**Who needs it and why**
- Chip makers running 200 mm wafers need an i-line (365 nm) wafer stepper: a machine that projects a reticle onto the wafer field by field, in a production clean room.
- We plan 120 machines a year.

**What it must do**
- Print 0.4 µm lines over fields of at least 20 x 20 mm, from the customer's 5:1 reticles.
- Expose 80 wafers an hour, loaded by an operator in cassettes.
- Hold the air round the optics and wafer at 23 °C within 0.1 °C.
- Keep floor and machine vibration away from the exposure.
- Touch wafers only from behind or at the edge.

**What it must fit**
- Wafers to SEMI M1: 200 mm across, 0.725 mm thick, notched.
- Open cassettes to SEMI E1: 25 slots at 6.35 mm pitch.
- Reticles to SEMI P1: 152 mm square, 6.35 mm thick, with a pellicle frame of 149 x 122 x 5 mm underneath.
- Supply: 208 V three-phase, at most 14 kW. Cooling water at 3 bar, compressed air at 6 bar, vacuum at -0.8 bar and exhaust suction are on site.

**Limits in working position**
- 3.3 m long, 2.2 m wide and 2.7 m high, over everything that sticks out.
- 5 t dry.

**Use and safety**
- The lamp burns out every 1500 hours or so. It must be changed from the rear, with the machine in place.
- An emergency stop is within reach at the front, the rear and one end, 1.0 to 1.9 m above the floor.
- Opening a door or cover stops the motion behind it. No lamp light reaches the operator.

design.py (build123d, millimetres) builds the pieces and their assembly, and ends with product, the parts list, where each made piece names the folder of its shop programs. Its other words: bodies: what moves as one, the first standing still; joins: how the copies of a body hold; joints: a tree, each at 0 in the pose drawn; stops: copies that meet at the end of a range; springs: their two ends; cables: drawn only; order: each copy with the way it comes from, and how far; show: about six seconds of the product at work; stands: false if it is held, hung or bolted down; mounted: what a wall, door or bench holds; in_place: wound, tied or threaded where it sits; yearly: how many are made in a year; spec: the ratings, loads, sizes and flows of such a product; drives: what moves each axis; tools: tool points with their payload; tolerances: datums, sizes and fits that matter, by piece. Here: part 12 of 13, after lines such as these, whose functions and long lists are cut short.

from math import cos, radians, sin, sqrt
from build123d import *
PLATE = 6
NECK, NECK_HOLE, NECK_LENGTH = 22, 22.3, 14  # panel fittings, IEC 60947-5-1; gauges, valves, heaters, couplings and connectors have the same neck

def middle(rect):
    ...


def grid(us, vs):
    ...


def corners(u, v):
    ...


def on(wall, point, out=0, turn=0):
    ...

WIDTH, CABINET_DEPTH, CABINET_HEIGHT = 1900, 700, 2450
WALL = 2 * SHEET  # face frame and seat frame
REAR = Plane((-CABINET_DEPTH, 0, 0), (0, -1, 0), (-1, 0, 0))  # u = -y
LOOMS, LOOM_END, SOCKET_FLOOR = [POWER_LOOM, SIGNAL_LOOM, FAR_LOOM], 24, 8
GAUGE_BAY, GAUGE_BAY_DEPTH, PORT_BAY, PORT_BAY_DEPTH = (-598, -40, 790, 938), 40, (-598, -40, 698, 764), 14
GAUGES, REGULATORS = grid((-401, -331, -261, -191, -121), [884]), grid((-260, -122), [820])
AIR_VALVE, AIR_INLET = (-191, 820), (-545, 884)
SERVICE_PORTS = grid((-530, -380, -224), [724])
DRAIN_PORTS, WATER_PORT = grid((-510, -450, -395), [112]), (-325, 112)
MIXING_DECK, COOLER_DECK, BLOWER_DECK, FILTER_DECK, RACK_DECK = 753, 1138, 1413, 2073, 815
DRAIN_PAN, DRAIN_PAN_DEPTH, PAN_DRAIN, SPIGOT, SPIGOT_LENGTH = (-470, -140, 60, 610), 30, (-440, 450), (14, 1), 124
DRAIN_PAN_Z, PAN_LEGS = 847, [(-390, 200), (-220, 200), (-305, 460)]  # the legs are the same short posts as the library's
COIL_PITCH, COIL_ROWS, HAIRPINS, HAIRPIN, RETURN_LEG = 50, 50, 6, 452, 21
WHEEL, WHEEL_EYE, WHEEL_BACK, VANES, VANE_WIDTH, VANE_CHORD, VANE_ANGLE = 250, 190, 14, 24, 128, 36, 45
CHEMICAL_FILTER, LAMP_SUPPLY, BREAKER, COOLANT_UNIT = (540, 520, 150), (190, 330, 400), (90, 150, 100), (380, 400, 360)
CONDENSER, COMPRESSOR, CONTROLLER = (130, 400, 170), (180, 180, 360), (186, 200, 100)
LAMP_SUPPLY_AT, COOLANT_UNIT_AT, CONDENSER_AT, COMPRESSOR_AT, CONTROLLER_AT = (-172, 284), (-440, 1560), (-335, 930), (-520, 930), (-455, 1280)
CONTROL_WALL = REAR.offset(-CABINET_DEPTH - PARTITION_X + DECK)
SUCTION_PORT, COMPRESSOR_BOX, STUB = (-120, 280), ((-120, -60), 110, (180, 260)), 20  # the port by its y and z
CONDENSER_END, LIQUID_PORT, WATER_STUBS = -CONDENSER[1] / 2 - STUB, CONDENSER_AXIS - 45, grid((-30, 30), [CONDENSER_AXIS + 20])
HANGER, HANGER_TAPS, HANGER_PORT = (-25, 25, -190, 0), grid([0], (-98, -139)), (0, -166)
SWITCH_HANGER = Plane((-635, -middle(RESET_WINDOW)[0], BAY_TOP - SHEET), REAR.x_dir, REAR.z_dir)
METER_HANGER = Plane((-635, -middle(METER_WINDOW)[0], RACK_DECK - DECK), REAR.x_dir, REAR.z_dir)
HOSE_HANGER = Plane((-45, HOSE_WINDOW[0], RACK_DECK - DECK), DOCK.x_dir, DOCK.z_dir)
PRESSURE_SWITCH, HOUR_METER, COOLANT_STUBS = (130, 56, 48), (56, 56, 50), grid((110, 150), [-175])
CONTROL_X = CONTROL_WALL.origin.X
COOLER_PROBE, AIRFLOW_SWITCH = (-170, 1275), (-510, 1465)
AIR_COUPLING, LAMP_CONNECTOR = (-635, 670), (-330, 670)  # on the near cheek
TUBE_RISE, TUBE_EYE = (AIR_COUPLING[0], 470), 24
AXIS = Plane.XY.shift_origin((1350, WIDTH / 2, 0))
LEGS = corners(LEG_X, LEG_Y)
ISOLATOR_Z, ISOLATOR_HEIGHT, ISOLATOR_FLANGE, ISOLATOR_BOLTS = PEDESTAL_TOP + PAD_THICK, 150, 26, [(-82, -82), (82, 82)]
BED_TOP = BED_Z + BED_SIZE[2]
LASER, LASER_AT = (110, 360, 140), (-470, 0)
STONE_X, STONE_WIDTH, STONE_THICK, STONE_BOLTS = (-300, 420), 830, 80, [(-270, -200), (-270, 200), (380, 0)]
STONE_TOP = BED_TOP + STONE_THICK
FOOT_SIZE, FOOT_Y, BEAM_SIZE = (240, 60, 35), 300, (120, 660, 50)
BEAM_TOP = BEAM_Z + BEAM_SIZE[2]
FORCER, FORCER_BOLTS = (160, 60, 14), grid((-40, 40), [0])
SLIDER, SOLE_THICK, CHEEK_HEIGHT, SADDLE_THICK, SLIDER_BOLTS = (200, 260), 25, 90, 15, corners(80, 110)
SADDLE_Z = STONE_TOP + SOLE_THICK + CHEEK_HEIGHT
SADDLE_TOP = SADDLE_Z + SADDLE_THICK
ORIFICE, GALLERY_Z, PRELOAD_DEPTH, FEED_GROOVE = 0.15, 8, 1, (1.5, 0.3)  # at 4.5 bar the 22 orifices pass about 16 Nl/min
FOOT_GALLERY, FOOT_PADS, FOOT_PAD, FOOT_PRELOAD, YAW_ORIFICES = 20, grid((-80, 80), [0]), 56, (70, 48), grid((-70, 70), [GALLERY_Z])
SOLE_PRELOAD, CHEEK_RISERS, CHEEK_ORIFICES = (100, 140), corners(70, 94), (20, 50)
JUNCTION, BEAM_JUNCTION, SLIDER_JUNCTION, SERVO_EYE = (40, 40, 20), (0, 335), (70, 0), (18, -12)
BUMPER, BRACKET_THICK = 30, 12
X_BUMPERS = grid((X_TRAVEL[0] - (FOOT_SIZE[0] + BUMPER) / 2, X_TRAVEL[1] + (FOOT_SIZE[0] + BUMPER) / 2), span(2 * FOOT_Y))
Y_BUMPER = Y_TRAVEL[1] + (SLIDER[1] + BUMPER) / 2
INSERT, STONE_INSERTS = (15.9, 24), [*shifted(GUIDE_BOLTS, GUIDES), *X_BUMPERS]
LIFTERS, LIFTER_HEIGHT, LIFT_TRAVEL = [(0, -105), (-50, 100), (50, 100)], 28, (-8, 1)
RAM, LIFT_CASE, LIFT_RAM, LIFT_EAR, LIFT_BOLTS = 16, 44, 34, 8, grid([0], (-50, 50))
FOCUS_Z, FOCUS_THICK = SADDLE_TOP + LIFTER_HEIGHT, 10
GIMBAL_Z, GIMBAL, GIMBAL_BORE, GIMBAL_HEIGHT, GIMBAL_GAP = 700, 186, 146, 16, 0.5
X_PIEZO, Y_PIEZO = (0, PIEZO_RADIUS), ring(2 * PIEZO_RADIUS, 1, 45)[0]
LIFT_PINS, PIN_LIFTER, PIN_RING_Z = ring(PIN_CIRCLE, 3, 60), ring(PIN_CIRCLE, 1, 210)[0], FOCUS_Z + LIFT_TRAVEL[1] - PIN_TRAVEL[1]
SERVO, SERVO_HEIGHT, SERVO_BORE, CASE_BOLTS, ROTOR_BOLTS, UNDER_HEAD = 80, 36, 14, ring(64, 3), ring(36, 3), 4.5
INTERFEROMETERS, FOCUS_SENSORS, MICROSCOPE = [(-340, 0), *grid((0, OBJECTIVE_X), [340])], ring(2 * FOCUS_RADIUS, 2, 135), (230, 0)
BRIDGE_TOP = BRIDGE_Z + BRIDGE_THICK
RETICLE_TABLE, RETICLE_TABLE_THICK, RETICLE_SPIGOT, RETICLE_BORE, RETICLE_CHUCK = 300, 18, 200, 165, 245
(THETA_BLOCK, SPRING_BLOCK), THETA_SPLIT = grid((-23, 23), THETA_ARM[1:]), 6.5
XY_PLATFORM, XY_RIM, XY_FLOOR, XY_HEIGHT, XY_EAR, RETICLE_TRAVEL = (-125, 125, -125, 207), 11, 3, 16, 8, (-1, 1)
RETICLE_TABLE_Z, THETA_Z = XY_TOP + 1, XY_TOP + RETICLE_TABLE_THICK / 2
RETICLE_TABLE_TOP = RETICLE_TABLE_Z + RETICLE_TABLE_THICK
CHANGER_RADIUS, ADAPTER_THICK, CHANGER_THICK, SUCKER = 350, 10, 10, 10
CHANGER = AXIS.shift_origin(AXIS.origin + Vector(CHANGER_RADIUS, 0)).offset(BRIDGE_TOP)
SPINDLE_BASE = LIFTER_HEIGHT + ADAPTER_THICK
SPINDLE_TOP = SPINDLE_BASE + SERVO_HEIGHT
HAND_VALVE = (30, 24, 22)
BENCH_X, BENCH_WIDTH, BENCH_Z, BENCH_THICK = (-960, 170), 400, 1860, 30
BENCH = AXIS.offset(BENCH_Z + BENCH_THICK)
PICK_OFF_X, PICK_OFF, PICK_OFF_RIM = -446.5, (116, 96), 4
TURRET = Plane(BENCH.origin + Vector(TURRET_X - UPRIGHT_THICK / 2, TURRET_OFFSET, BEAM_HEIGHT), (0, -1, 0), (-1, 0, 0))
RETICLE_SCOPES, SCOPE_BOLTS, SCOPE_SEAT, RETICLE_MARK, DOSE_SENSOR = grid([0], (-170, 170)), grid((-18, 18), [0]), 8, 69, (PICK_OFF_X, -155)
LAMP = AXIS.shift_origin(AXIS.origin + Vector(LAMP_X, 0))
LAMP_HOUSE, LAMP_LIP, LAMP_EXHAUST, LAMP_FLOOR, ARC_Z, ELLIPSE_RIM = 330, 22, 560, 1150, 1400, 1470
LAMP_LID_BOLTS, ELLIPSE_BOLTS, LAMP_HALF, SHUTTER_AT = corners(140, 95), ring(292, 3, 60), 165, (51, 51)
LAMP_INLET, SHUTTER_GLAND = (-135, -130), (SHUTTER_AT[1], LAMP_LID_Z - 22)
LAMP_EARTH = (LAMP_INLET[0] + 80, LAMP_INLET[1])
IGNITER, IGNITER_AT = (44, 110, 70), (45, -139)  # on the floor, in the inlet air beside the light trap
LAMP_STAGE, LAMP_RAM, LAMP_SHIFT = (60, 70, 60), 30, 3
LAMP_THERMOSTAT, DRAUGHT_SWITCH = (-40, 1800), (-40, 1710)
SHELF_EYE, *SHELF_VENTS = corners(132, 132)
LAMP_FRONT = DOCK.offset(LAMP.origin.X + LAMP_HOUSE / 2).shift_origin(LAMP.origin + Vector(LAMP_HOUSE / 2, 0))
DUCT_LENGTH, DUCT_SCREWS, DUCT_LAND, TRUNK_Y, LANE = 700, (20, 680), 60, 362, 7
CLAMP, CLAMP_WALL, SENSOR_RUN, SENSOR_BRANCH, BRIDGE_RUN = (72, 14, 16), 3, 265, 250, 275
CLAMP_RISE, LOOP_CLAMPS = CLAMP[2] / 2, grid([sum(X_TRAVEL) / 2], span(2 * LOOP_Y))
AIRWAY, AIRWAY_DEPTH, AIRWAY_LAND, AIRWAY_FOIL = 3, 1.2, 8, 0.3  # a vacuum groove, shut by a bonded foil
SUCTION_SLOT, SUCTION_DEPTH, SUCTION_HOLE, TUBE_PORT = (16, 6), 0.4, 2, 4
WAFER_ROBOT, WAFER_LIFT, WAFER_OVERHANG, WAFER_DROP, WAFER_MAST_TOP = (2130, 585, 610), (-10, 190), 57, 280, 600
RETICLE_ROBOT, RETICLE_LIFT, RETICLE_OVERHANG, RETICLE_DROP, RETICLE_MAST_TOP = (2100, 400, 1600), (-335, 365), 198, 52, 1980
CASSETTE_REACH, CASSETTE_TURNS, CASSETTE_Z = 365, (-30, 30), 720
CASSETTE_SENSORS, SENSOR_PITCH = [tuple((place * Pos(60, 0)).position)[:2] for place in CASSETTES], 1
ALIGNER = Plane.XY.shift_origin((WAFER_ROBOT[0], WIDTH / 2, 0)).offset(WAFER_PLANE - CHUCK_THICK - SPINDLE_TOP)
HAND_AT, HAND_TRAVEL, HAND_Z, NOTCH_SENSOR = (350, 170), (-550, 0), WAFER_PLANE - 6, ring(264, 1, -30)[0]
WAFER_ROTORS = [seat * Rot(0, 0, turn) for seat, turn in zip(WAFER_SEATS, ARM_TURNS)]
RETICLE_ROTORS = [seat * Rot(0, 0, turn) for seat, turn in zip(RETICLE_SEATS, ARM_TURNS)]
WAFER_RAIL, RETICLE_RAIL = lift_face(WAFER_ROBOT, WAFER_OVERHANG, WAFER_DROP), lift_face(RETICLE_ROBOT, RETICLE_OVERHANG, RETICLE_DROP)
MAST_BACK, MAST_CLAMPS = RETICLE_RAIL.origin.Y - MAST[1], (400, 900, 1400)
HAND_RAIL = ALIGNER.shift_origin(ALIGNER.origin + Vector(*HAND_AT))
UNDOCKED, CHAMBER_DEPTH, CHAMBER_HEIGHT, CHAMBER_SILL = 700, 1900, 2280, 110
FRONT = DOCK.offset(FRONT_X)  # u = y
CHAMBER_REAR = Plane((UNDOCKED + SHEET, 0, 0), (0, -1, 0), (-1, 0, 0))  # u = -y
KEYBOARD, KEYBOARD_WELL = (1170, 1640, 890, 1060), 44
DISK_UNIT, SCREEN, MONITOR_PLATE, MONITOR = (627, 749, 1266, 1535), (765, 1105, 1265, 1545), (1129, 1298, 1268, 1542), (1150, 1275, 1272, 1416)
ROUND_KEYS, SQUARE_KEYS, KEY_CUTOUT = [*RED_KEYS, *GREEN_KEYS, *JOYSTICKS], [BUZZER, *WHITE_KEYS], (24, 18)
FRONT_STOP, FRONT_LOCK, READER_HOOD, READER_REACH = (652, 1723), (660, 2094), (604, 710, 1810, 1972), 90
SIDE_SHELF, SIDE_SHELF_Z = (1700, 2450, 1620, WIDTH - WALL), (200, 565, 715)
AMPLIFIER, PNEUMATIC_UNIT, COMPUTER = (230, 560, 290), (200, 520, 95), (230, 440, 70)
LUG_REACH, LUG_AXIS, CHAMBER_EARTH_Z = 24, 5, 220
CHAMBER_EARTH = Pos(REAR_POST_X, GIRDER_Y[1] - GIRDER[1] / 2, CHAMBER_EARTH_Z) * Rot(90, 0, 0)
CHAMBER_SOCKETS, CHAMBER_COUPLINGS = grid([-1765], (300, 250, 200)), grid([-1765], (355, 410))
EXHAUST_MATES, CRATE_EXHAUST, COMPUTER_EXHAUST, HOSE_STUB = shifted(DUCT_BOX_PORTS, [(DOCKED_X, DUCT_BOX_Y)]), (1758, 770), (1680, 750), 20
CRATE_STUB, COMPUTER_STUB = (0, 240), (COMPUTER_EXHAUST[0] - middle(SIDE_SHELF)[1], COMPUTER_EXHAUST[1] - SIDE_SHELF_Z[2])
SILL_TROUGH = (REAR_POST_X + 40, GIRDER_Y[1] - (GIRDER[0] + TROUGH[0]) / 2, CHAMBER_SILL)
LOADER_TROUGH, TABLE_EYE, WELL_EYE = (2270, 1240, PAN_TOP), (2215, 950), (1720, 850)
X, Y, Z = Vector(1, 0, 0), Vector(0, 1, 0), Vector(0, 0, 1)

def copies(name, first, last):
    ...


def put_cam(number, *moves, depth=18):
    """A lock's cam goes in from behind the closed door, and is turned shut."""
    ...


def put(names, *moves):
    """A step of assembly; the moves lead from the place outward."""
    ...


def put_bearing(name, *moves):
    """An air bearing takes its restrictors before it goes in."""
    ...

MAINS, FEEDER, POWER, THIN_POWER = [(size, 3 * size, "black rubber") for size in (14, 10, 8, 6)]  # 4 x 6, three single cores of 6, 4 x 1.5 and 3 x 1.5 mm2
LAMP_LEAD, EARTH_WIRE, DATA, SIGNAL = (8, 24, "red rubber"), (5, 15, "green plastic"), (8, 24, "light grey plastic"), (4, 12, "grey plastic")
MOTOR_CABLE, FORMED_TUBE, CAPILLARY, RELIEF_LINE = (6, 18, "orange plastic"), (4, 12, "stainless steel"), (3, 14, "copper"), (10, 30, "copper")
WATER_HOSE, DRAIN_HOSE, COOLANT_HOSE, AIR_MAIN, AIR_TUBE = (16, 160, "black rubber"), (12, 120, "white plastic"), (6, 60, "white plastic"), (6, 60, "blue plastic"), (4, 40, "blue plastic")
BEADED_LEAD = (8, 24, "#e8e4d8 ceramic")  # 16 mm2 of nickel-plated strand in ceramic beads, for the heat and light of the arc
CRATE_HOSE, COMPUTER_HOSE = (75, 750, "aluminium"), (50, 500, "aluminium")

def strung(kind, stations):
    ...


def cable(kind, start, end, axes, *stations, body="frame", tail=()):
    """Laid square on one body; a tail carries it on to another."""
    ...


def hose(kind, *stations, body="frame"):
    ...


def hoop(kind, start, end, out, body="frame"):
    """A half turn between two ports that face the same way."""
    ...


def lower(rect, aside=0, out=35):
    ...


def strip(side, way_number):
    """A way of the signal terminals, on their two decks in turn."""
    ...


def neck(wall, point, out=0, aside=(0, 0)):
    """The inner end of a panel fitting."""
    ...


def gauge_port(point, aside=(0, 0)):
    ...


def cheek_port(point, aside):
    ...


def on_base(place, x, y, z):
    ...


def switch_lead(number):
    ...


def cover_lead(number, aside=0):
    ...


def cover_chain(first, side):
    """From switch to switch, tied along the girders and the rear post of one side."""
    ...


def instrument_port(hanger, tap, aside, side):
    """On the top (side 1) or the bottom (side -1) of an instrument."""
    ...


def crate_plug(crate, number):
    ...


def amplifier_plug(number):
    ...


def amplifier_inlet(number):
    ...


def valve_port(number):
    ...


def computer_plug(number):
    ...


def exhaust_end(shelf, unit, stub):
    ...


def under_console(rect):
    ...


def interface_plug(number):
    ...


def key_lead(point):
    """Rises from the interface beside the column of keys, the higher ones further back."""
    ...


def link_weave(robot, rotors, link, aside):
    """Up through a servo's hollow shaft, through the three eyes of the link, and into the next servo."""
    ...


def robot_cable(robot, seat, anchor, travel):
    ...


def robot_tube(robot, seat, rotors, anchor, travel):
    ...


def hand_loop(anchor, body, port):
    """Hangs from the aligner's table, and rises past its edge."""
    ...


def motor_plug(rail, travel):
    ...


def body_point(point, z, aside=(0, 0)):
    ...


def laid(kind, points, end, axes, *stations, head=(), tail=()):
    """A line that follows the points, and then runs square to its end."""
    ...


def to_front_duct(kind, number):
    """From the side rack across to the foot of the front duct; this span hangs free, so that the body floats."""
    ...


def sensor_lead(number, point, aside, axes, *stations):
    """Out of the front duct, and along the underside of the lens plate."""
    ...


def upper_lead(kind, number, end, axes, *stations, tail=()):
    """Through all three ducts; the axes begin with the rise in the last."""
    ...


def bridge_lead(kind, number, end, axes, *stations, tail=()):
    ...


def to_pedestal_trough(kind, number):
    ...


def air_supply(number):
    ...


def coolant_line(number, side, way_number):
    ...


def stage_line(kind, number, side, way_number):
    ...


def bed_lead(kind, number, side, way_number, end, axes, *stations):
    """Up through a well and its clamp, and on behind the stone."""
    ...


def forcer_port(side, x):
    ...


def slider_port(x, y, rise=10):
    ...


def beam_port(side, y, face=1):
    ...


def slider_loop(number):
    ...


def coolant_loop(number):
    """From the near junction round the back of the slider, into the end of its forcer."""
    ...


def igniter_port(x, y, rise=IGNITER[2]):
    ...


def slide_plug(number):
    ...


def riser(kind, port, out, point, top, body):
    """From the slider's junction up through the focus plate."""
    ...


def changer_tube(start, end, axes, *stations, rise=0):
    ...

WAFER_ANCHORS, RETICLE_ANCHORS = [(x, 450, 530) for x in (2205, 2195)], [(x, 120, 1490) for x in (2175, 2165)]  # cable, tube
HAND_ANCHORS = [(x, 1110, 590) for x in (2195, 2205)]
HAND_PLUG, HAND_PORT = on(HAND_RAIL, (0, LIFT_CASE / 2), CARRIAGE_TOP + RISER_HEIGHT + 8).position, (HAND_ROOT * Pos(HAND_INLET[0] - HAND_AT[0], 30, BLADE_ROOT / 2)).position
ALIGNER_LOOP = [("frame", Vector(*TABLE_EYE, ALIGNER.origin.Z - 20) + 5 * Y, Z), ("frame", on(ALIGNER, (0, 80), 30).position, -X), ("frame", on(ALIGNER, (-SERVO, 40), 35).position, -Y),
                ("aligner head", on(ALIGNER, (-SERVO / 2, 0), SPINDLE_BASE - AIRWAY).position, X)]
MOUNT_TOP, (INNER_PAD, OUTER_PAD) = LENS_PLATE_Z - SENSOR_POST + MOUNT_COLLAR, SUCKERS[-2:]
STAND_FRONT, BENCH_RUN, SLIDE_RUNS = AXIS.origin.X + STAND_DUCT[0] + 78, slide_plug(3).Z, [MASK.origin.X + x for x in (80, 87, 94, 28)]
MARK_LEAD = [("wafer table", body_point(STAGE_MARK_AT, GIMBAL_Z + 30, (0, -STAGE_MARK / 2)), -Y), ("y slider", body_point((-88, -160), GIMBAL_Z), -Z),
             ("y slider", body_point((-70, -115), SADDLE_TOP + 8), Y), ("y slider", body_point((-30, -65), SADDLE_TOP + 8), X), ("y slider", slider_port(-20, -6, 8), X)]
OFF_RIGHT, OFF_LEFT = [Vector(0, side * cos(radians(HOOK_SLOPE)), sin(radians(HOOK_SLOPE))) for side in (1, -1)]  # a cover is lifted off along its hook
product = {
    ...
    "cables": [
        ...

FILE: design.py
        cable(SIGNAL, strip(lower, 8), cover_lead(10), "zxyxyzyxzxyxzy", 1765, -570, 555, -605, 590, 620, 630, -540, 545, -300, 70),
        cable(SIGNAL, strip(lower, 9), on(CONTROL_WALL, AIRFLOW_SWITCH, 52).position, "zxyzxyx", 1755, -575, 570, -635),
        cable(SIGNAL, strip(lower, 5), instrument_port(SWITCH_HANGER, 0, 45, 1), "zxyxyxzyzyzyxz", 1760, -575, 555, -610, 595, -580, 710, 640, 550, 670, 580),
        cable(SIGNAL, strip(lower, 6), instrument_port(METER_HANGER, 1, 0, 1), "zxzxyzyzyxzyxyz", 1785, -615, 1745, -585, 450, 1595, 595, 545, 1265, -625, 805, 1335),
        cable(SIGNAL, strip(lower, 7), crate_plug(0, 4), "zxzyxyzyxzxyzyxzxyzx", 1790, -565, 1745, 470, -595, 595, 630, 635, -540, 540, -590, 1260, 795, 1405, -80, 825, -185),
        # Refrigerant pressures to the switch and the two left gauges, and the relief line
        cable(CAPILLARY, on_base(COMPRESSOR_AT, 0, -85, 220), instrument_port(SWITCH_HANGER, 0, -40, -1), "yxz"),
        cable(CAPILLARY, on_base(CONDENSER_AT, 0, -160, CONDENSER[2]), instrument_port(SWITCH_HANGER, 0, 40, -1), "zyxzyz", 310, 660, 430),
        cable(CAPILLARY, instrument_port(SWITCH_HANGER, 0, -50, -1), gauge_port(GAUGES[0]), "zxyxzxyzyxzx", 380, -625, 660, -550, 570, -605, 600, 765, -570),
        cable(CAPILLARY, instrument_port(SWITCH_HANGER, 0, 50, -1), gauge_port(GAUGES[1]), "zyxzyzxzyzx", 435, 660, -610, 550, 585, 730, -580, 760),
        cable(RELIEF_LINE, on_base(CONDENSER_AT, 0, -185, CONDENSER[2]), neck(REAR, DRAIN_PORTS[0]), "zyzyzyxyx", 300, 660, 200, 565, 640, -645),
        # Cooling water in and out, condensate, and coolant out and back
        *[hose(WATER_HOSE, (neck(REAR, port), X), (neck(REAR, port, -110), X), (on_base(CONDENSER_AT, x, CONDENSER_END, z), Y)) for port, (x, z) in zip((DRAIN_PORTS[2], WATER_PORT), WATER_STUBS)],
        cable(DRAIN_HOSE, (*PAN_DRAIN, DRAIN_PAN_Z - SPIGOT_LENGTH), neck(REAR, DRAIN_PORTS[1]), "zx"),
        *[hose(COOLANT_HOSE, (on_base(COOLANT_UNIT_AT, *stub, COOLANT_UNIT[2] + STUB), Z), (neck(HOSE_HANGER, HANGER_PORT, 0, (0, rise)), X)) for stub, rise in zip(COOLANT_STUBS, (5, -5))],
        # Air: inlet, valve, two regulators with their gauges, and on to the chamber's coupling with vacuum and purge gas
        cable(AIR_MAIN, gauge_port(AIR_INLET), gauge_port(AIR_VALVE), "xyx", CONTROL_X - 12),
        hoop(AIR_TUBE, gauge_port(AIR_VALVE, (0, -6)), gauge_port(GAUGES[3], (0, 6)), X),
        *[hoop(AIR_TUBE, gauge_port(AIR_VALVE, (-side, 0)), gauge_port(point, (side, 0)), X) for point, side in zip(REGULATORS, (-6, 6))],
        *[hoop(AIR_TUBE, gauge_port(point, (0, -6)), gauge_port(gauge, (0, 6)), X) for point, gauge in zip(REGULATORS, GAUGES[2::2])],
        *[hose(AIR_TUBE, (gauge_port(point, (0, 6)), X), (gauge_port(point, (-70, 25)) + 60 * X, Y), ((TUBE_RISE[0] + side, TUBE_RISE[1], MIXING_DECK), -Z), (cheek_port(AIR_COUPLING, (side, 5)), Y)) for point, side in zip(REGULATORS, (-5, 5))],
        *[hose(AIR_TUBE, (neck(REAR, port, -PORT_BAY_DEPTH), X), (cheek_port(AIR_COUPLING, (side, -5)), Y)) for port, side in zip(SERVICE_PORTS, (-5, 5))],
        # Chamber: from the back panel to the side rack, and within it
        cable(EARTH_WIRE, neck(CHAMBER_REAR, CHAMBER_SOCKETS[0]), (CHAMBER_EARTH * Pos(0, LUG_REACH, LUG_AXIS)).position, "xyz"),
        *[cable(kind, neck(CHAMBER_REAR, CHAMBER_SOCKETS[k]), amplifier_inlet(k), "xyzxzx", SILL_TROUGH[0] + 40 + 15 * k, SILL_TROUGH[2] + 20, SIDE_SHELF[0] - 10)
          for k, kind in enumerate((POWER, DATA, DATA))],
        *[air_supply(number) for number in (0, 1)],  # air and vacuum
        hose(CRATE_HOSE, (exhaust_end(0, AMPLIFIER, CRATE_STUB), -X), ((UNDOCKED + WALL + 2 * HOSE_STUB, *CRATE_EXHAUST), -X)),
        hose(COMPUTER_HOSE, (exhaust_end(2, COMPUTER, COMPUTER_STUB), -X), ((UNDOCKED + WALL + HOSE_STUB, *COMPUTER_EXHAUST), -X)),
        cable(SIGNAL, amplifier_plug(0), valve_port(0), "yzxzyzyzxzy", 1615, 180, 2365, 210, 1650, 495, 1610, 550),
        cable(THIN_POWER, amplifier_plug(1), computer_plug(0), "yxyzyzyx", 1615, 2360, 1655, 490, 1615),
        cable(SIGNAL, amplifier_plug(2), computer_plug(1), "yxyzyzyx", 1610, 2370, 1650, 495, 1615),
        # Console, stop button and door switches
        cable(DATA, computer_plug(2), under_console(DISK_UNIT), "xzyzyz", 1150, 1750, 1205),
        cable(DATA, computer_plug(3), under_console(SCREEN), "xzyzyz", 860, 1770, 1215),
        cable(DATA, computer_plug(4), under_console(MONITOR), "xzyzxzxyzxz", 2455, 685, 1690, 740, 2540, 1145, 2485, 1215),
        cable(SIGNAL, computer_plug(5), neck(FRONT, middle(READER_HOOD)), "xzyzxzyzxzxyx", 2320, 775, 1705, 745, 2535, 1160, 625, 1205, 2590, 2560),
        cable(SIGNAL, computer_plug(6), interface_plug(0), "xzyzxzyzx", 2325, 770, 1710, 740, 2530, 1155),
        cable(SIGNAL, computer_plug(7), on(FRONT, WELL_EYE, -WALL - KEYBOARD_WELL).position, "xzyzxzx", 2330, 775, 745, 2530, tail=[("keyboard flap", on(FRONT, (KEYBOARD[1], KEYBOARD[2] + 20), -12).position, -Y)]),
        cable(SIGNAL, amplifier_plug(3), neck(FRONT, FRONT_STOP), "yxyzyzyxzyzxzxyx", 1605, 2375, 1645, 500, 1615, 750, 1715, 2525, 1155, 620, 1205, 2590, 2560),
        cable(SIGNAL, amplifier_plug(4), interface_plug(1), "yzyxzyzyxzyzx", 1610, 260, 1640, 2375, 495, 1610, 755, 1720, 2525, 1160),
        cable(SIGNAL, interface_plug(18), switch_lead(5), "xzyzyx", 2520, 1195, 590),
        cable(SIGNAL, interface_plug(2), switch_lead(6), "xzyzx", 2520, 1180),
        *cover_chain(0, -1),
        *cover_chain(5, 1),
        cable(SIGNAL, cover_lead(2), cover_lead(7), "yzxyxzy", 62, 2250, 757, WIDTH - 62),
        cable(SIGNAL, cover_lead(9, -4), amplifier_plug(18), "yxzy", 1610),
        *[key_lead(point) for point in ROUND_KEYS + SQUARE_KEYS],
        # Loaders: lifts, hand, robots, aligner and sensors, and vacuum to blades, hand and chuck
        cable(MOTOR_CABLE, amplifier_plug(5), motor_plug(WAFER_RAIL, WAFER_LIFT), "yzxyxzx", 1615, 180, 2280, 2240),
        cable(MOTOR_CABLE, amplifier_plug(6), motor_plug(RETICLE_RAIL, RETICLE_LIFT), "yzxyxzxyzyx", 1615, 170, 2265, MAST_BACK - CLAMP_RISE, RETICLE_ROBOT[0] + LANE, 1060, 2165, 225),
        cable(MOTOR_CABLE, amplifier_plug(7), motor_plug(HAND_RAIL, HAND_TRAVEL), "yzxyxyxzxyzy", 1615, 160, 2280, 1075, 2095, 1095, 2045, 640, 1190),
        cable(MOTOR_CABLE, amplifier_plug(8), WAFER_ANCHORS[0], "yzxyzxzxyz", 1615, 150, 2275, 400, 195, 2165, 570, tail=robot_cable("wafer", WAFER_ROBOT, WAFER_ANCHORS[0], WAFER_LIFT)),
        cable(MOTOR_CABLE, amplifier_plug(9), RETICLE_ANCHORS[0], "yxzxyxyxzxyz", 1605, 2205, 150, 2260, 130, 2185, MAST_BACK - CLAMP_RISE, RETICLE_ROBOT[0], 1530,
              tail=robot_cable("reticle", RETICLE_ROBOT, RETICLE_ANCHORS[0], RETICLE_LIFT)),
        *[strung(SIGNAL, link_weave(robot, rotors, link, (SERVO_BORE - SIGNAL[0]) / 2)) for robot, rotors in (("wafer", WAFER_ROTORS), ("reticle", RETICLE_ROTORS)) for link in (0, 1)],
        cable(SIGNAL, amplifier_plug(10), on(ALIGNER, (LIFT_CASE / 2, 0), 10).position, "yzxyxzyxzx", 1610, 175, 2275, 1060, 2095, 585, 2210),
        cable(SIGNAL, amplifier_plug(11), (*TABLE_EYE, ALIGNER.origin.Z), "yxzxzyxzyxz", 1600, 2200, 145, 2285, 175, 1055, 2095, 575, tail=[("aligner head", on(ALIGNER, (SERVO / 2, 0), SPINDLE_BASE + 10).position, -X)]),
        cable(SIGNAL, amplifier_plug(12), on(ALIGNER, NOTCH_SENSOR, 20).position + 9 * X, "yxzxzyzxzxzyx", 1595, 2205, 145, 2290, 180, 855, 150, 2420, 650, 2275),
        cable(SIGNAL, amplifier_plug(13), (*CASSETTE_SENSORS[0], CASSETTE_Z - 46), "yxzxyzxzyxz", 1590, 2210, 185, 2290, 325, 150, 2420, 650),
        cable(SIGNAL, amplifier_plug(14), (*CASSETTE_SENSORS[1], CASSETTE_Z - 46), "yxzxyzxzyxz", 1585, 2215, 185, 2285, 860, 155, 2415, 645),
        cable(SIGNAL, amplifier_plug(15), switch_lead(4), "yxzxyzxzyx", 1580, 2220, 185, 2280, 810, 150, 2415),
        cable(SIGNAL, amplifier_plug(16), switch_lead(3), "yxzxyzxzyx", 1575, 2225, 170, 2287, 355, 150, 2415),
        cable(AIR_TUBE, valve_port(1), WAFER_ANCHORS[1], "yzyxzyzyz", 1600, 190, 425, 495, 335, 585, tail=robot_tube("wafer", WAFER_ROBOT, WAFER_ROTORS, WAFER_ANCHORS[1], WAFER_LIFT)),
        cable(AIR_TUBE, valve_port(2), RETICLE_ANCHORS[1], "yxzxzyzyxzyzxyz", 1595, 2370, 480, 2270, 150, 100, 210, 40, RETICLE_ROBOT[0] - LANE, 260, MAST_BACK - CLAMP_RISE, 1555,
              tail=robot_tube("reticle", RETICLE_ROBOT, RETICLE_ROTORS, RETICLE_ANCHORS[1], RETICLE_LIFT)),
        cable(AIR_TUBE, valve_port(3), HAND_ANCHORS[1], "yxzxzyxzyxyz", 1590, 2370, 485, 2275, 180, 1070, 2095, 645, 980, tail=hand_loop(HAND_ANCHORS[1], "hand", HAND_PORT)),
        cable(SIGNAL, amplifier_plug(17), HAND_ANCHORS[0], "yxzxyxzyxyz", 1570, 2230, 165, 2262, 1080, 2102, 638, 987, tail=hand_loop(HAND_ANCHORS[0], "hand carriage", HAND_PLUG)),
        cable(AIR_TUBE, valve_port(4), ALIGNER_LOOP[0][1] - 10 * Z, "yxzxzyxzyxz", 1585, 2370, 480, 2270, 175, 1065, 2090, 580, tail=ALIGNER_LOOP),
        # Exposure body: isolators, laser, limit switches and sensors
        *[laid(AIR_TUBE, to_pedestal_trough(AIR_TUBE, 8 + k), body_point(leg, ISOLATOR_Z + 70, (85, 0)), "yxzx", AXIS.origin.X - 300) for k, leg in enumerate(LEGS[:2])],
        *[laid(AIR_TUBE, to_pedestal_trough(AIR_TUBE, 5 + k), body_point(leg, ISOLATOR_Z + 70, (-85, 0)), "yzx") for k, leg in enumerate(LEGS[2:])],
        bed_lead(THIN_POWER, 20, 1, -1, body_point(LASER_AT, BED_TOP + 50, (-35, LASER[1] / 2)), "yxzy", AXIS.origin.Y + 240),
        *[bed_lead(SIGNAL, 21 + k, side, -2, body_point(X_BUMPERS[k], STONE_TOP + 15, (-BUMPER / 2, 0)), "yzx") for k, side in enumerate((-1, 1))],

        *[laid(SIGNAL, to_front_duct(SIGNAL, 20 + k), body_point(point, STONE_TOP + 15, (BUMPER / 2, 0)), "zyxyzx", BED_TOP + 15 + LANE * k, AXIS.origin.Y + SENSOR_RUN, AXIS.origin.X + STONE_X[1] + 10)
          for k, point in enumerate(X_BUMPERS[2:])],
        *[hose(SIGNAL, *[(body_point((0, side * y), BEAM_TOP + BRACKET_THICK + 8), side * Y) for y in (Y_BUMPER + BUMPER / 2, BEAM_JUNCTION[1] - JUNCTION[1] / 2)], body="x beam") for side in (-1, 1)],
        sensor_lead(0, MICROSCOPE, (22, 0), "xyz"),
        sensor_lead(1, FOCUS_SENSORS[1], (15, 15), "xyxz", AXIS.origin.X + SENSOR_BRANCH + 2 * LANE),
        sensor_lead(2, FOCUS_SENSORS[0], (15, 15), "xyz"),
        sensor_lead(3, INTERFEROMETERS[0], (0, 22), "xyz"),
        *[sensor_lead(4, point, (22, 0), "xyz") for point in INTERFEROMETERS[1:]],
        # Wafer stage, by the rolling loops: x forcers, y forcer, fine stage, air and vacuum. The near x forcer's coolant goes on through the y forcer.
        *[stage_line(MOTOR_CABLE, 10 + k, *place) for k, place in enumerate(((-1, 0), (1, 0), (1, 5), (1, 6)))],
        stage_line(SIGNAL, 14, -1, 6),
        *[stage_line(AIR_TUBE, 15 + k, *place) for k, place in enumerate(grid([-1], (3, 4)) + grid([1], (3, 3.6, 4.2)))],  # the last is the chuck's own vacuum
        *[coolant_line(k, *place) for k, place in enumerate(((-1, 1), (-1, 5), (1, 1), (1, 2)))],
        hoop(COOLANT_HOSE, forcer_port(-1, FORCER[0] / 2) + 12 * Y, beam_port(-1, -10), X, "x beam"),
        *[strung(COOLANT_HOSE, coolant_loop(number)) for number in (0, 1)],
        *[hoop(AIR_TUBE, beam_port(side, -side * y, -side), body_point((-side * FOOT_SIZE[0] / 2, side * (FOOT_Y + port)), STONE_TOP + GALLERY_Z), -side * X, "x beam")
          for side in (-1, 1) for y, port in ((14, -FOOT_GALLERY), (7, FOOT_GALLERY))],
        # Slider: its loop, air bearings, forcer, lifters, piezo screws, theta servo and chuck
        *[strung(kind, slider_loop(k)) for k, kind in enumerate((MOTOR_CABLE, MOTOR_CABLE, AIR_TUBE, AIR_TUBE, AIR_TUBE))],  # air, preload vacuum, chuck vacuum
        *[hoop(AIR_TUBE, slider_port(20, 10 * side), body_point((SLIDER[0] / 2, side * CHEEK_RISERS[-1][1]), STONE_TOP + GALLERY_Z), X, "y slider") for side in (-1, 0, 1)],
        cable(MOTOR_CABLE, slider_port(12, 20, 15), body_point((22, FORCER[0] / 2), SADDLE_Z - FORCER[2] / 2), "yzxy", 1100, body="y slider"),
        *[hose(SIGNAL, (slider_port(*port, 4), out), (body_point(point, SADDLE_TOP + 4, (0, -20 * side)), side * Y), body="y slider") for point, port, out, side in zip(LIFTERS, ((-20, -15), (-20, 10), (-12, 20)), (-X, -X, Y), (-1, 1, 1))],
        hose(SIGNAL, (slider_port(-20, -7, 4), -X), (body_point(PIN_LIFTER, SADDLE_TOP + 4, (20, 0)), -X), body="y slider"),
        strung(SIGNAL, [("y slider", slider_port(-20, 15, 14), -X), ("y slider", body_point(X_PIEZO, PIN_RING_Z - 3.5, (0, -25)), Y), ("focus plate", body_point(X_PIEZO, FOCUS_Z - 3, (0, -5)), Y)]),
        riser(SIGNAL, slider_port(-5, 20), Y, Y_PIEZO, GIMBAL_Z - GIMBAL_HEIGHT / 2, "gimbal"),
        riser(SIGNAL, slider_port(-20, SERVO_EYE[1]), -X, SERVO_EYE, GIMBAL_Z, "wafer table"),
        strung(AIR_TUBE, [("y slider", slider_port(-20, 0, 4), -X), ("wafer table", body_point((0, 0), GIMBAL_Z - GIMBAL_HEIGHT / 2), Z)]),
        strung(SIGNAL, MARK_LEAD),
        # Reticle stage, changer and reticle microscopes
        bridge_lead(SIGNAL, 6, body_point((-75, BRIDGE_RUN - 25), BRIDGE_TOP + CLAMP_RISE), "xy",
                    tail=[("frame", body_point((-75, BRIDGE_RUN - 45), THETA_Z), -Y), ("reticle y frame", body_point(THETA_BLOCK, THETA_Z, (-9, THETA_SPLIT)), X)]),
        bridge_lead(MOTOR_CABLE, 24, body_point((40, XY_PLATFORM[3] + 2 * XY_RIM), BRIDGE_TOP + CLAMP_RISE), "xy"),
        strung(SIGNAL, [("changer head", on(CHANGER, (0, 0), SPINDLE_BASE).position, Z), ("changer arm", on(CHANGER, (0, 0), SPINDLE_TOP + 2).position, Z)]),
        bridge_lead(SIGNAL, 8, on(CHANGER, (-16, LIFT_CASE / 2), CLAMP_RISE).position, "xyxy", CHANGER.origin.X - 70, CHANGER.origin.Y + 150),
        bridge_lead(MOTOR_CABLE, 9, on(CHANGER, (10, 130), CLAMP_RISE).position, "xyxy", CHANGER.origin.X - 60, CHANGER.origin.Y + 160,
                    tail=[("changer head", on(CHANGER, (0, SERVO / 2), SPINDLE_BASE + 6).position, -Y)]),
        bridge_lead(AIR_TUBE, 7, on(CHANGER, (-110, 130), CLAMP_RISE).position, "xy",
                    tail=[("changer head", on(CHANGER, (-SERVO / 2, 0), SPINDLE_BASE - AIRWAY).position, X)]),
        upper_lead(AIR_TUBE, 5, body_point((-260, 100), BRIDGE_TOP + CLAMP_RISE), "zxy",
                   tail=[("reticle table", body_point((-x / 2, 0), RETICLE_TABLE_TOP + TUBE_PORT), X) for x in (RETICLE_TABLE, RETICLE_CHUCK)]),
        *[changer_tube((u * TUBE_PORT, v * HAND_VALVE[1] / 2), (u * INNER_PAD[0], v * INNER_PAD[1]), "yxz", rise=13) for u, v in corners(1, 1)],
        *[changer_tube(*[(u * x, v * y) for x, y in (INNER_PAD, OUTER_PAD)], "zyz", BRIDGE_TOP + SPINDLE_TOP + CHANGER_THICK + 13) for u, v in corners(1, 1)],
        *[upper_lead(SIGNAL, 10 + k, body_point(RETICLE_SCOPES[k], BENCH_Z - 5, (-30, 20 - 40 * k)), "zxyx", STAND_FRONT + LANE * k) for k in (0, 1)],
        # Illuminator: turret, masking blades and dose sensor by the eye in the bench; shutter and lamp
        upper_lead(MOTOR_CABLE, 17, on(TURRET, (-SERVO / 2, 0), 12).position, "zxzy", BENCH_RUN),
        *[upper_lead(SIGNAL, number, slide_plug(k), "zxzyx" if k == 1 else "zxyzx", BENCH_RUN + LANE * (3 - k), SLIDE_RUNS[k]) for k, number in enumerate((14, 13, 12, 19))],
        upper_lead(SIGNAL, 16, body_point(DOSE_SENSOR, BENCH_RUN - LANE, (-7, 0)), "zxyx", BENCH.origin.X + PICK_OFF_X - 37),
        upper_lead(MOTOR_CABLE, 15, on(LAMP_FRONT, SHUTTER_GLAND, LOOM_END).position, "zyx"),
        upper_lead(SIGNAL, 18, on(LAMP_FRONT, LAMP_THERMOSTAT, 16).position, "zyxyzx", SHUTTER_GLAND[1] - LANE, AXIS.origin.Y + SHUTTER_GLAND[0], 800),
        cable(SIGNAL, on(LAMP_FRONT, LAMP_THERMOSTAT, 12).position - 8 * Z, on(LAMP_FRONT, DRAUGHT_SWITCH, 12).position + 36 * Z, "z"),
        cable(SIGNAL, cover_lead(11), on(LAMP, LAMP_INLET, LAMP_FLOOR - PLATE + NECK_LENGTH).position - 7 * X, "xyxzyz", 441, 980, LAMP_FLOOR + 24),
        hose(MOTOR_CABLE, (neck(LAMP_FRONT, SHUTTER_GLAND), -X), (on(LAMP, SHUTTER_AT, SHUTTER_GLAND[1]).position + X * SERVO / 2, -X)),
        *[cable(BEADED_LEAD, on(LAMP, LAMP_INLET, LAMP_FLOOR - PLATE + NECK_LENGTH).position + side * Y, igniter_port(-IGNITER[1] / 2, LAMP_INLET[1] - IGNITER_AT[1] + side, 45), "zx") for side in (-5, 5)],
        cable(BEADED_LEAD, igniter_port(30, 0), on(LAMP, (LAMP_RAM / 2, 0), LAMP_FLOOR + 64).position, "zyzx", LAMP_FLOOR + 120),
        cable(BEADED_LEAD, igniter_port(-30, SHELF_EYE[1] - IGNITER_AT[1]), on(LAMP, (-14, 0), ARC_Z + LAMP_HALF - 20).position, "zxzyx", LAMP_FLOOR + 120, LAMP.origin.X + SHELF_EYE[0]),
        hose(EARTH_WIRE, (on(LAMP, LAMP_INLET, LAMP_FLOOR - PLATE + NECK_LENGTH).position + 7 * X, Z), (on(LAMP, LAMP_EARTH, LAMP_FLOOR + LUG_AXIS).position - LUG_REACH * X, X)),
    ],
    "order": [
        {"group": "cabinet shell", "steps": [
            put(["Cabinet base-1"]),
            put(copies("Near post", 1, 4), 30 * Z),
            put(copies("Far post", 1, 4), 30 * Z),
            put(["Return riser-1"], 30 * Z),
            put(["Breaker plate-1"], -150 * X),
            put(copies("Sole plate", 8, 11), 30 * Z),
            put(["Cross rail-1", "Cross rail-2"], 1280 * Z),
            put(["Mixing deck-1"], 1250 * Z),
            put(["Collar 75-5"], 50 * Z),
            put(copies("Library post", 3, 5), 30 * Z),
            put(["Partition-1"], 30 * Z),
            put(["Cable trough-1", "Cable trough-2"], -150 * X),
            put(["Cross rail-3"], -50 * Y),
            put(["Cross rail-4"], 65 * Y, 1030 * Z),
            put(["Cooler deck-1"], 870 * Z),
            put(["Blower deck-1"], 590 * Z),
            put(["Cross rail-5"], -50 * Y),
            put(["Cross rail-6"], 65 * Y, 670 * Z),
            put(["Stage duct-1"], 80 * X),
            put(["Near ceiling-1"], 30 * Z),
            put(["Blower flange-2"], 30 * Z),
            put(["Rack deck-1"], 1320 * Z),
            put(["Exhaust collector-1"], 230 * X),
            put(["Exhaust riser-1"], 1480 * Z),
            put(["Exhaust branch-1"], 200 * X),
            put(["Instrument hanger-2"], -80 * X),
            put(["Instrument hanger-3"], 60 * X),
            put(copies("Rack upright", 1, 4), 30 * Z),
            put(["Far ceiling-1"], 30 * Z),
            put(["Return duct-1"], 1820 * Z),
            put(["Bay skin-1"], 1550 * Z),
            put(["Instrument hanger-1"], -80 * X),
            put(["Instrument hanger-5"], -80 * Y),
            put(["Port bay-1"], -30 * X),
            {"group": "rear seat", "steps": [
                put(["Rear seat frame-1"]),
                put(["Gauge bay-1"], 65 * X),
                put(["Instrument hanger-4"], 65 * X),
            ]},
            put(["@rear seat"], -760 * X),
            put(["Rear frame-1"], -730 * X),
            put(["Near skin-1"], 730 * X),
            put(["Far seat frame-1"], 30 * X),
            put(["Far skin-1"], 730 * X),
            put(["Return manifold-1"], 30 * X),
            put(copies("Collar 125", 1, 3), 30 * X),
            put(["Collar 75-1"], 30 * X),
            put(["Collar 100-1"], 30 * X),
            put(["Collar 150-1"], 30 * X),
            put(["Port box-1"], 30 * X),
            put(["Collar 100-2"], 30 * X),
            put(["Collar 38-1"], -30 * Y),
            put(["Collar 50-1"], -30 * Y),
            put(["Branch box-1"], 30 * X),
            put(["Branch box side-1"], 1440 * Y),
            put(["Collar 100-3", "Collar 100-4"], 30 * Y),
            put(["Shelf-1"], 30 * X),
            put(["Duct box wall-1"], 30 * X),
            put(["Duct box floor-1"], 170 * X),
            put(["Duct box lid-1"], 170 * X),
            put(["Collar 125-4", "Collar 125-5"], 30 * Z),
            put(["Collar 38-2"], 110 * X),
            put(["Near light strip-1"], 30 * X),
            put(["Far light strip-1"], 30 * X),
            put(copies("Panel screw", 312, 318), 30 * X),
            put(["Piano hinge frame leaf-1", "Piano hinge door leaf-1"], -30 * X),
            put(["Lamp door-1"], 30 * X),
            put(["Vent guard-1"], 30 * X),
            put(["Control door-1"], -30 * X),
            put(["Hinge frame leaf-1", "Hinge frame leaf-2", "Hinge door leaf-1", "Hinge door leaf-2"], -30 * X),
            put(["Door pull-1"], -30 * X),
        ]},
        put(["@cabinet shell"]),
        put(copies("Levelling foot", 1, 4), -50 * Z),
        put([*copies("Caster fork", 1, 6), *copies("Caster wheel", 1, 6)], -30 * Z),
        put(["Coolant unit-1"], 53 * Z, -470 * X),
        put(["Screw M6x10-3", "Screw M6x10-4"], 65 * Z, -470 * X),
        put(["Lamp supply-1"], 60 * Z, 20 * X, -480 * Y),
        put(["Screw M6x10-5"], 60 * Z, -480 * Y),
        put(["Screw M6x10-6"], 210 * Z, 370 * X),
        put([*copies("Bulkhead union", 4, 6), "Water coupling-1"], -30 * X),
        put(["Power connector-3"], -30 * X),
        put(["Panel nut-50"], 12 * X, 170 * Z, -140 * X),
        put(copies("Panel nut", 24, 27), 10 * X, 235 * Z, -140 * X),
        put(["Splash guard-1"], 2 * Z, -12 * Y, 235 * Z, -200 * X),
        put(copies("Panel screw", 310, 311), 235 * Z, -140 * X),
        put(["Breaker-1"], -5 * Y, -180 * X),
        put(["Breaker-2"], -30 * X),
        put(copies("Screw M6x10", 7, 10), -30 * X),
        put(["Temperature controller-1"], -264.5 * Y, -180 * X),
        put(["Screw M6x10-11", "Screw M6x10-12"], -60 * X, -470 * Y),
        {"group": "drain pan", "steps": [
            put(["Drain pan-1"]),
            put(["Drain spigot-1"], -30 * Z),
            put(["Drain spigot-2"], 40 * Z),
            put(copies("Corner bar", 1, 4), 40 * Z),
        ]},
        put(["@drain pan"], 70 * Z, -660 * Y),
        {"group": "cooler", "steps": [
            put(["Cooler fins-1"]),
            put(["Cooler end plate-1", "Cooler end plate-2"], 110 * Z),
            put(copies("Cooler tube", 1, HAIRPINS), -480 * Y),
            put(copies("Return bend", 1, HAIRPINS - 1), 30 * Y),
            put(["Expansion valve-1"], 80 * Y),
            put(["Suction elbow-1"], 100 * Y),
        ]},
        put(["@cooler"], 25 * Z, -15 * X, -620 * Y),
        put(["Panel screw-1"], 40 * Z, -470 * Y),
        put(copies("Panel screw", 2, 4), 130 * Z, -570 * Y),
        put(["Liquid riser-1", "Suction riser-1"], -520 * Z, -620 * Y),
        put(["Filter drier-1"], -30 * Z, -620 * Y),
        put(["Liquid pipe-1"], -15 * Z, -110 * Y, 30 * Z, -40 * X, -630 * Y),
        put(["Suction pipe-1"], -15 * Z, -840 * Y),
        put(["Condenser-1"], 15 * Y, 65 * Z, -470 * X),
        put(["Screw M6x10-1", "Screw M6x10-2"], 15 * Z, -60 * X, 50 * Z, -410 * X),
        put(["Compressor-1"], 15 * Y, 52 * Z, -470 * X),
        put(copies("Screw M6x20", 80, 81), 65 * Z, -470 * X),
        put(["Screw M6x20-82"], 65 * Z, -30 * Y, -470 * X),
        put(["Screw M6x20-83"], 65 * Z, 30 * Y, -470 * X),
        put(["Discharge pipe-1"], 15 * Z, 98 * Y, -80 * X, -40 * Z, -410 * X),
        {"put": copies("Suction lagging", 1, 2), "in_place": "opened"},
        put(["Service hatch-3"], 10 * Y, 600 * X),
        put(copies("Panel screw", 306, 309), 20 * Y, 600 * X),
        put(["Pressure switch-1"], -80 * X),
        put(["Fresh air filter-1"], 13 * Z, 25 * X, 200 * Z, -40 * X, -380 * Y),
        put(["Earth stud-1"], -12 * X, -610 * Y),
        put(["Multi coupling-3", "Power connector-1"], 30 * Y, 670 * X),
        put(["Multi coupling-4"], 16 * X),
        put(["Panel nut-43"], -15 * Y, 30 * X, -650 * Y),
        put(["Panel nut-44"], -100 * Y, -60 * X, -560 * Y),
        put(["Panel nut-45"], -30 * X),
        put(["Grommet-1"], -70 * Z, -110 * Y),
        put(["Grommet-2"], -70 * Z, -630 * Y),
        put(["Grommet-3"], 25 * Z, -690 * X),
        put(["Grommet-4"], -25 * X, -100 * Y, -160 * X),
        put(["Grommet-5"], -70 * X, -320 * Y),
        put(["Grommet-6"], -25 * X, 15 * Z, -190 * Y),
        put(["Grommet-7"], 40 * Y, -60 * Z, -170 * X),
        put(["Grommet-8"], -110 * Y, -60 * Z, -170 * X),
        put(["Mounting rail-1", "Mounting rail-3"], -150 * X),
        put(["Mounting rail-2"], -20 * X, 200 * Z, -130 * X),
        put(["Panel screw-280", "Panel screw-281", *copies("Panel screw", 283, 285)], -150 * X),
        put(["Panel screw-282"], -30 * X, 200 * Z, -130 * X),
        put(["Mains terminals-1", "Contactor-1", "Contactor-2", *copies("Branch breaker", 1, 3)], -15 * X, 15 * Z, -160 * X),
        put(["Heater relay-1", "Branch breaker-4"], -10 * X, 240 * Z, -140 * X),
        put(copies("Motor starter", 1, 3), -15 * X, -15 * Z, -160 * X),
        {"group": "interlock", "steps": [
            put(["Board carrier-1"]),
            put(["Interlock board-1"], -30 * X),
        ]},
        put(["@interlock"], -150 * X),
        put(["Branch breaker-5", "Control supply-1", "Signal terminals-1"], -150 * X),
        put(["Probe gland-2"], -350 * X),
        put(["Panel nut-49"], 20 * X, -250 * Y),
        put(["Airflow switch-1"], -15 * X, -330 * Y, -140 * X),
        put(["Door switch-1"], 30 * Z),
        put(["Door switch-2"], -30 * Z, -60 * X),
        put(["Door switch-3"], 15 * Z, 15 * X, -100 * Y, -100 * X),
        put(["Door switch-18"], 10 * Z, -60 * Y),
        put(copies("Air heater", 1, 3), -30 * Y),
        put(copies("Panel nut", 1, 3), 15 * Y, -60 * Z, 100 * X, -590 * Y),
        {"group": "blower", "steps": [
            put(["Scroll motor cheek-1"]),
            put(["Scroll wrapper-1"], -30 * Y),
            put(["Scroll inlet cheek-1"], -30 * Y),
            put(["Blower flange-1"], 30 * Z),
            put(["Blower motor-1", "Blower motor shaft-1"], 70 * Y),
            put(copies("Screw M8x30", 1, 4), -30 * Y),
            {"group": "impeller", "steps": [
                put(["Impeller hub-1"]),
                put(["Impeller back-1"], -50 * Y),
                put(copies("Impeller vane", 1, VANES), -30 * Y),
                put(["Impeller shroud-2"], -100 * Y),
                put(["Impeller shroud-1"], -30 * Y),
            ]},
            put(["@impeller"], -160 * Y),
            put(["Hub washer-1"], -30 * Y),
            put(["Screw M8x30-5"], -40 * Y),
            put(["Inlet ring-1"], -30 * Y),
            put(copies("Panel screw", 5, 8), -30 * Y),
        ]},
        put(["@blower"], -66 * Z, -700 * Y),
        put(["Screw M6x20-1"], -95 * Z, -140 * Y),
        put(["Screw M6x20-2", "Screw M6x20-3"], -85 * Z, -225 * X, -330 * Y),
        put(["Screw M6x20-4"], -85 * Z, -330 * Y),
        {"group": "rack side", "steps": [
            put(["Rack side-1"]),
            put(["Rack duct-1"], -30 * Y),
            put(["Rack duct lid-1"], 930 * Z),
        ]},
        put(["@rack side"], -60 * Y, 1290 * Z),
        put(copies("Panel screw", 9, 11), -80 * Y, 1280 * Z),
        put(["Panel screw-12"], -30 * Y),
        put(copies("Panel screw", 13, 15), -80 * Y, 1280 * Z),
        put(["Panel screw-16"], -30 * Y),
        put(["Foil elbow-1"], 10 * Z, -30 * Y, 300 * Z, -200 * Y, 600 * X),
        put(copies("Card crate", 1, 3), -440 * X),
        put(copies("Screw M6x10", 13, 24), -30 * X),
        {"group": "rack doors", "steps": [
            put(["Outer rack door-1"]),
            put(["Slim hinge frame leaf-1", "Slim hinge frame leaf-2", "Slim hinge door leaf-1", "Slim hinge door leaf-2"], -30 * X),
            put(["Inner rack door-1"], 30 * X),
            put(["Flush latch-1"], -30 * X),
            put(["Flush latch-2"], -30 * X),
        ]},
        put(["@rack doors"], -40 * X),
        put_cam(1, 120 * Y, 10 * Z, 900 * X, depth=12),
        put(["Key lock-1"], -30 * X),
        put(["Sight pane-1"], 15 * X, -100 * Y, 60 * X, 250 * Y),
        put(["Hour meter-1"], -9 * X, -70 * Y, 100 * X, 220 * Y),
        {"group": "top section", "steps": [
            put(["Near top floor-1"]),
            put(["Stage duct neck-1"], 30 * Z),
            put(["Rear top seat frame-1"], -730 * X),
            put(["Far top floor-1"], 340 * Z),
            put(["Filter deck-1"], 390 * Z),
            put(["Lamp air plate-1"], 340 * Z),
            put(["Lamp duct-1"], 340 * Z),
            put(["Exhaust bulkhead-1"], 340 * Z),
            put(["Cross duct-1"], 340 * Z),
            put(["Rear top frame-1"], -730 * X),
            put(["Near top skin-1"], 730 * X),
            put(["Far top skin-1"], 730 * X),
            put(["Collar 100-10"], -60 * Y, 320 * X),
            put(["Cabinet roof-1"], 30 * Z),
            put(["Near ledge-1"], 30 * X),
            put(["Far ledge-1"], 30 * X),
        ]},
        put(["@top section"], 150 * Z),
        put(copies("Screw M6x10", 25, 28), -75 * Z, -90 * Y),
        put(copies("Screw M6x10", 29, 32), -60 * Z, 5 * Y, 820 * X),
        put(["Loom gland-4"], 30 * Z, -70 * X),
        put(["Panel nut-46"], -20 * Z, 150 * X, 100 * Z, -300 * Y),
        put(["Loom gland-5"], -100 * Z, -100 * X),
        put(["Panel nut-47"], 30 * Z, 150 * X, 100 * Z, -300 * Y),
        put(["Chemical filter-1"], -620 * Y),
        put(["Screw M6x10-33"], 20 * Z, -70 * Y),
        put(["Screw M6x10-34"], (CHEMICAL_FILTER[2] + 20) * Z, -620 * Y),
        {"group": "near outlets", "steps": [
            put(["Near outlet plate-1"]),
            put(["Long collar 125-1", "Long collar 125-2"], 30 * X),
        ]},
        put(["@near outlets"], 30 * X),
        {"group": "far outlets", "steps": [
            put(["Far outlet plate-1"]),
            put(["Collar 150-2", "Collar 150-3"], 30 * X),
        ]},
        put(["@far outlets"], 30 * X),
        put(copies("Thumb screw", 1, 6), 30 * X),
        put(["Sensor plate-1"], 30 * X),
        put(copies("Panel screw", 17, 20), 30 * X),
        put(["Probe gland-1"], 30 * X),
        put(["Loom socket-6"], 30 * X),
        put(["Panel nut-4"], -10 * X, -65 * Z, -720 * X),
        put(["Panel nut-5"], -30 * X),
        put(["Panel screw-21", "Panel screw-22"], 30 * X),
        put(copies("Loom gland", 1, 3), 30 * X),
        put(copies("Loom socket", 1, 3), 30 * X),
        put(copies("Panel nut", 6, 9), -100 * X, 150 * Z, -260 * Y),
        put(["Panel nut-10", "Panel nut-11"], -80 * X, 450 * Y),
        put(["Dock seal-1", "Dock seal-2"], 30 * X),
        put(["Gauge plate-1"], -30 * X),
        put(copies("Pressure gauge", 1, 5), -30 * X),
        put(["Air regulator-1", "Air regulator-2"], -30 * X),
        put(["Air valve-1"], -30 * X),
        put(["Bulkhead union-1"], -30 * X),
        put(copies("Panel nut", 12, 20), 30 * X, -430 * Y),
        put(["Bulkhead union-2", "Bulkhead union-3"], -30 * X),
        put(["Blanking plug-1"], -30 * X),
        put(copies("Panel nut", 21, 23), 25 * X, -85 * Z, -80 * X),
        put(["Stop switch-1", "Stop button-1"], -30 * Y),
        put(["Panel nut-28"], 75 * Y, 90 * Z, -120 * Y),
        put(["Stop switch-2", "Stop button-2"], -30 * X),
        put(["Panel nut-29"], 15 * X, 150 * Z, -150 * X),
        put(["Flush latch-3"], -30 * X),
        put(["Key lock-2"], -30 * X),
        put_cam(2, 880 * X),
        {"group": "breaker cover", "steps": [
            put(["Breaker cover-1"]),
            put(["Breaker hood-1"], -30 * X),
            put(["Breaker escutcheon-1", "Breaker escutcheon-2", "Breaker handle-1", "Breaker handle-2"], -30 * X),
            put(["Panel nut-30", "Panel nut-31"], 30 * X),
            put(["Handle guard-1"], -60 * X),
            put(["Panel screw-23", "Panel screw-24"], -30 * X),
        ]},
        put(["@breaker cover"], -30 * X),
        put(["Relay panel-1"], -30 * X),
        put(["Control panel-1"], -30 * X),
        {"group": "chiller panel", "steps": [
            put(["Chiller panel-1"]),
            put(["Sight pane-2"], 30 * X),
        ]},
        put(["@chiller panel"], -30 * X),
        put(["Coolant panel-1"], -30 * X),
        put(copies("Panel screw", 25, 50), -30 * X),
        put(["Rear filter panel-1"], -30 * X),
        put(["Duct panel-1"], -30 * X),
        {"group": "exhaust", "steps": [
            put(["Exhaust panel-1"]),
            put(["Collar 150-4"], -30 * X),
        ]},
        put(["@exhaust"], -30 * X),
        put(copies("Panel screw", 51, 72), -30 * X),
        put(copies("Panel screw", 73, 76), -30 * X),
        {"group": "cable panel", "steps": [
            put(["Cable panel-1"]),
            put(["Cable curtain-1"], -30 * X),
        ]},
        put(["@cable panel"], 30 * X),
        put(copies("Panel screw", 77, 88), 30 * X),
        {"group": "cheek cover", "steps": [
            put(["Cheek cover-1"]),
            put(["Collar 50-2"], -30 * Y),
        ]},
        put(["@cheek cover"], 440 * X),
        put(copies("Panel screw", 89, 92), -15 * Y, 580 * X),
        put(["Intake grille-1"], 30 * X),
        put(copies("Panel screw", 93, 100), 30 * X),
        put(["Relay panel-2"], 30 * Y),
        put(["Rack panel-1"], 30 * Y),
        put(["Blower panel-2"], 30 * Y),
        put(copies("Panel screw", 329, 334), 30 * Y),
        put(copies("Panel screw", 101, 116), 30 * Y),
        {"group": "low door", "steps": [
            put(["Low door-1"]),
            put(["Cover hook-11"], 30 * Y),
            put(["Door grille-1"], -30 * Y),
            put(copies("Panel screw", 175, 180), -30 * Y),
            put(["Switch pane-1"], 30 * Y),
            put(["Flush latch-4", "Flush latch-5"], -30 * Y),
            put(["Key lock-3"], -30 * Y),
        ]},
        put(["@low door"], 60 * OFF_LEFT),
        put_cam(3, 10 * Y, -200 * X, -80 * Y),
        put(["Filter panel-1"], -30 * Y),
        put(["Blower panel-1"], -30 * Y),
        put(["Cooler panel-1"], -40 * Y),
        put(["Mixing panel-1"], -30 * Y),
        put(["Blanking plate-1"], -30 * Y),
        put(["Power panel-1"], -30 * Y),
        put(copies("Panel screw", 117, 161), -30 * Y),
        put(copies("Panel screw", 162, 174), -30 * Y),
        {"group": "pedestal", "steps": [
            put(["Cross beam-1"]),
            put(["Long beam-1", "Long beam-2"], 130 * Z),
            put(copies("Cross beam", 2, 4), 130 * Z),
            put(copies("Outrigger", 1, 4), 130 * Z),
            put(["Sole plate-7"], 60 * X),
            put(copies("Pedestal pad", 1, 6), -30 * Z),
            put(copies("Pedestal pad", 7, 10), 30 * Z),
            put(["Floor pan-1"], 40 * Z),
            put(["Cable trough-3", "Cable trough-6"], 30 * Z),
            put(["Wafer mast-1"], 30 * Z),
            put(["Reticle mast-1"], 30 * Z),
            put(["Table leg-3", "Table leg-4"], 30 * Z),
            put(["Aligner table-1"], 30 * Z),
            put(["Table leg-1", "Table leg-2"], 30 * Z),
            put(["Cassette table-1"], 30 * Z),
            put(["Levelling foot-11"], -120 * Z),
        ]},
        put(["@pedestal"], 30 * Z),
        put(copies("Cable clamp", 8, 10), -30 * Y),
        put(copies("Isolator", 1, 4), 30 * Z),
        put(["Screw M12x45-43"], 50 * Z, -400 * Y),
        put(["Screw M12x45-44"], 50 * Z, 190 * Y, 2270 * Z),
        put(["Screw M12x45-45"], 50 * Z, -190 * Y, 2270 * Z),
        put(["Screw M12x45-46"], 50 * Z, 380 * Y),
        put(["Screw M12x45-47"], 50 * Z, -400 * Y),
        put(["Screw M12x45-48"], 50 * Z, 730 * X),
        put(["Screw M12x45-49"], 50 * Z, -190 * Y, 2270 * Z),
        put(["Screw M12x45-50"], 50 * Z, 380 * Y),
        put(["Bed casting-1"], 45 * Z, 380 * Y),
        put(["Screw M12x45-51"], -50 * Z, -400 * Y),
        put(["Screw M12x45-52"], -50 * Z, 190 * Y, 1630 * X),
        put(["Screw M12x45-53"], -50 * Z, -190 * Y, 1790 * X),
        put(["Screw M12x45-54"], -50 * Z, 380 * Y),
        put(["Screw M12x45-55"], -50 * Z, -400 * Y),
        put(["Screw M12x45-56"], -50 * Z, 730 * X),
        put(["Screw M12x45-57"], -50 * Z, -190 * Y, 890 * X),
        put(["Screw M12x45-58"], -50 * Z, 380 * Y),
        put(["Laser head-1"], 30 * Z),
        put(["Cable clamp-1", "Cable clamp-2"], 30 * Z),
        put(["Beam bender-1"], 30 * Z),
        put(["Screw M6x10-35", "Screw M6x10-36"], 120 * Z),
        put(["Stage stone-1"], 30 * Z),
        put(copies("Stone insert", 1, len(STONE_INSERTS)), 30 * Z),
        put(copies("Screw M12x45", 1, 3), 120 * Z),
        put(["Yaw guide-1", "Yaw guide-2"], 30 * Z),
        put(copies("Screw M8x30", 6, 11), 90 * Z),
        put(["Motor track-1", "Motor track-2"], 30 * Z),
        put(copies("Screw M6x20", 5, 8), 40 * Z),
        put(copies("Motor track", 3, 6), 30 * Z),
        put(copies("Screw M6x20", 84, 91), 40 * Z),
        put(copies("Stage bumper", 1, 4), 30 * Z),
        *put_bearing("Air foot-1", 70 * Z),
        *put_bearing("Air foot-2", 70 * Z),
        *put_bearing("Slider sole-1", 30 * Z),
        put(["Stage beam-1"], 40 * Z),
        put(["Motor track-7"], 30 * Z),
        put(["Motor track-8"], 30 * Z),
        put(["Motor forcer-1", "Motor forcer-2"], 30 * Z),
        put(["Forcer bracket-1", "Forcer bracket-2"], 30 * Z),
        put(copies("Screw M6x80", 1, 4), 100 * Z),
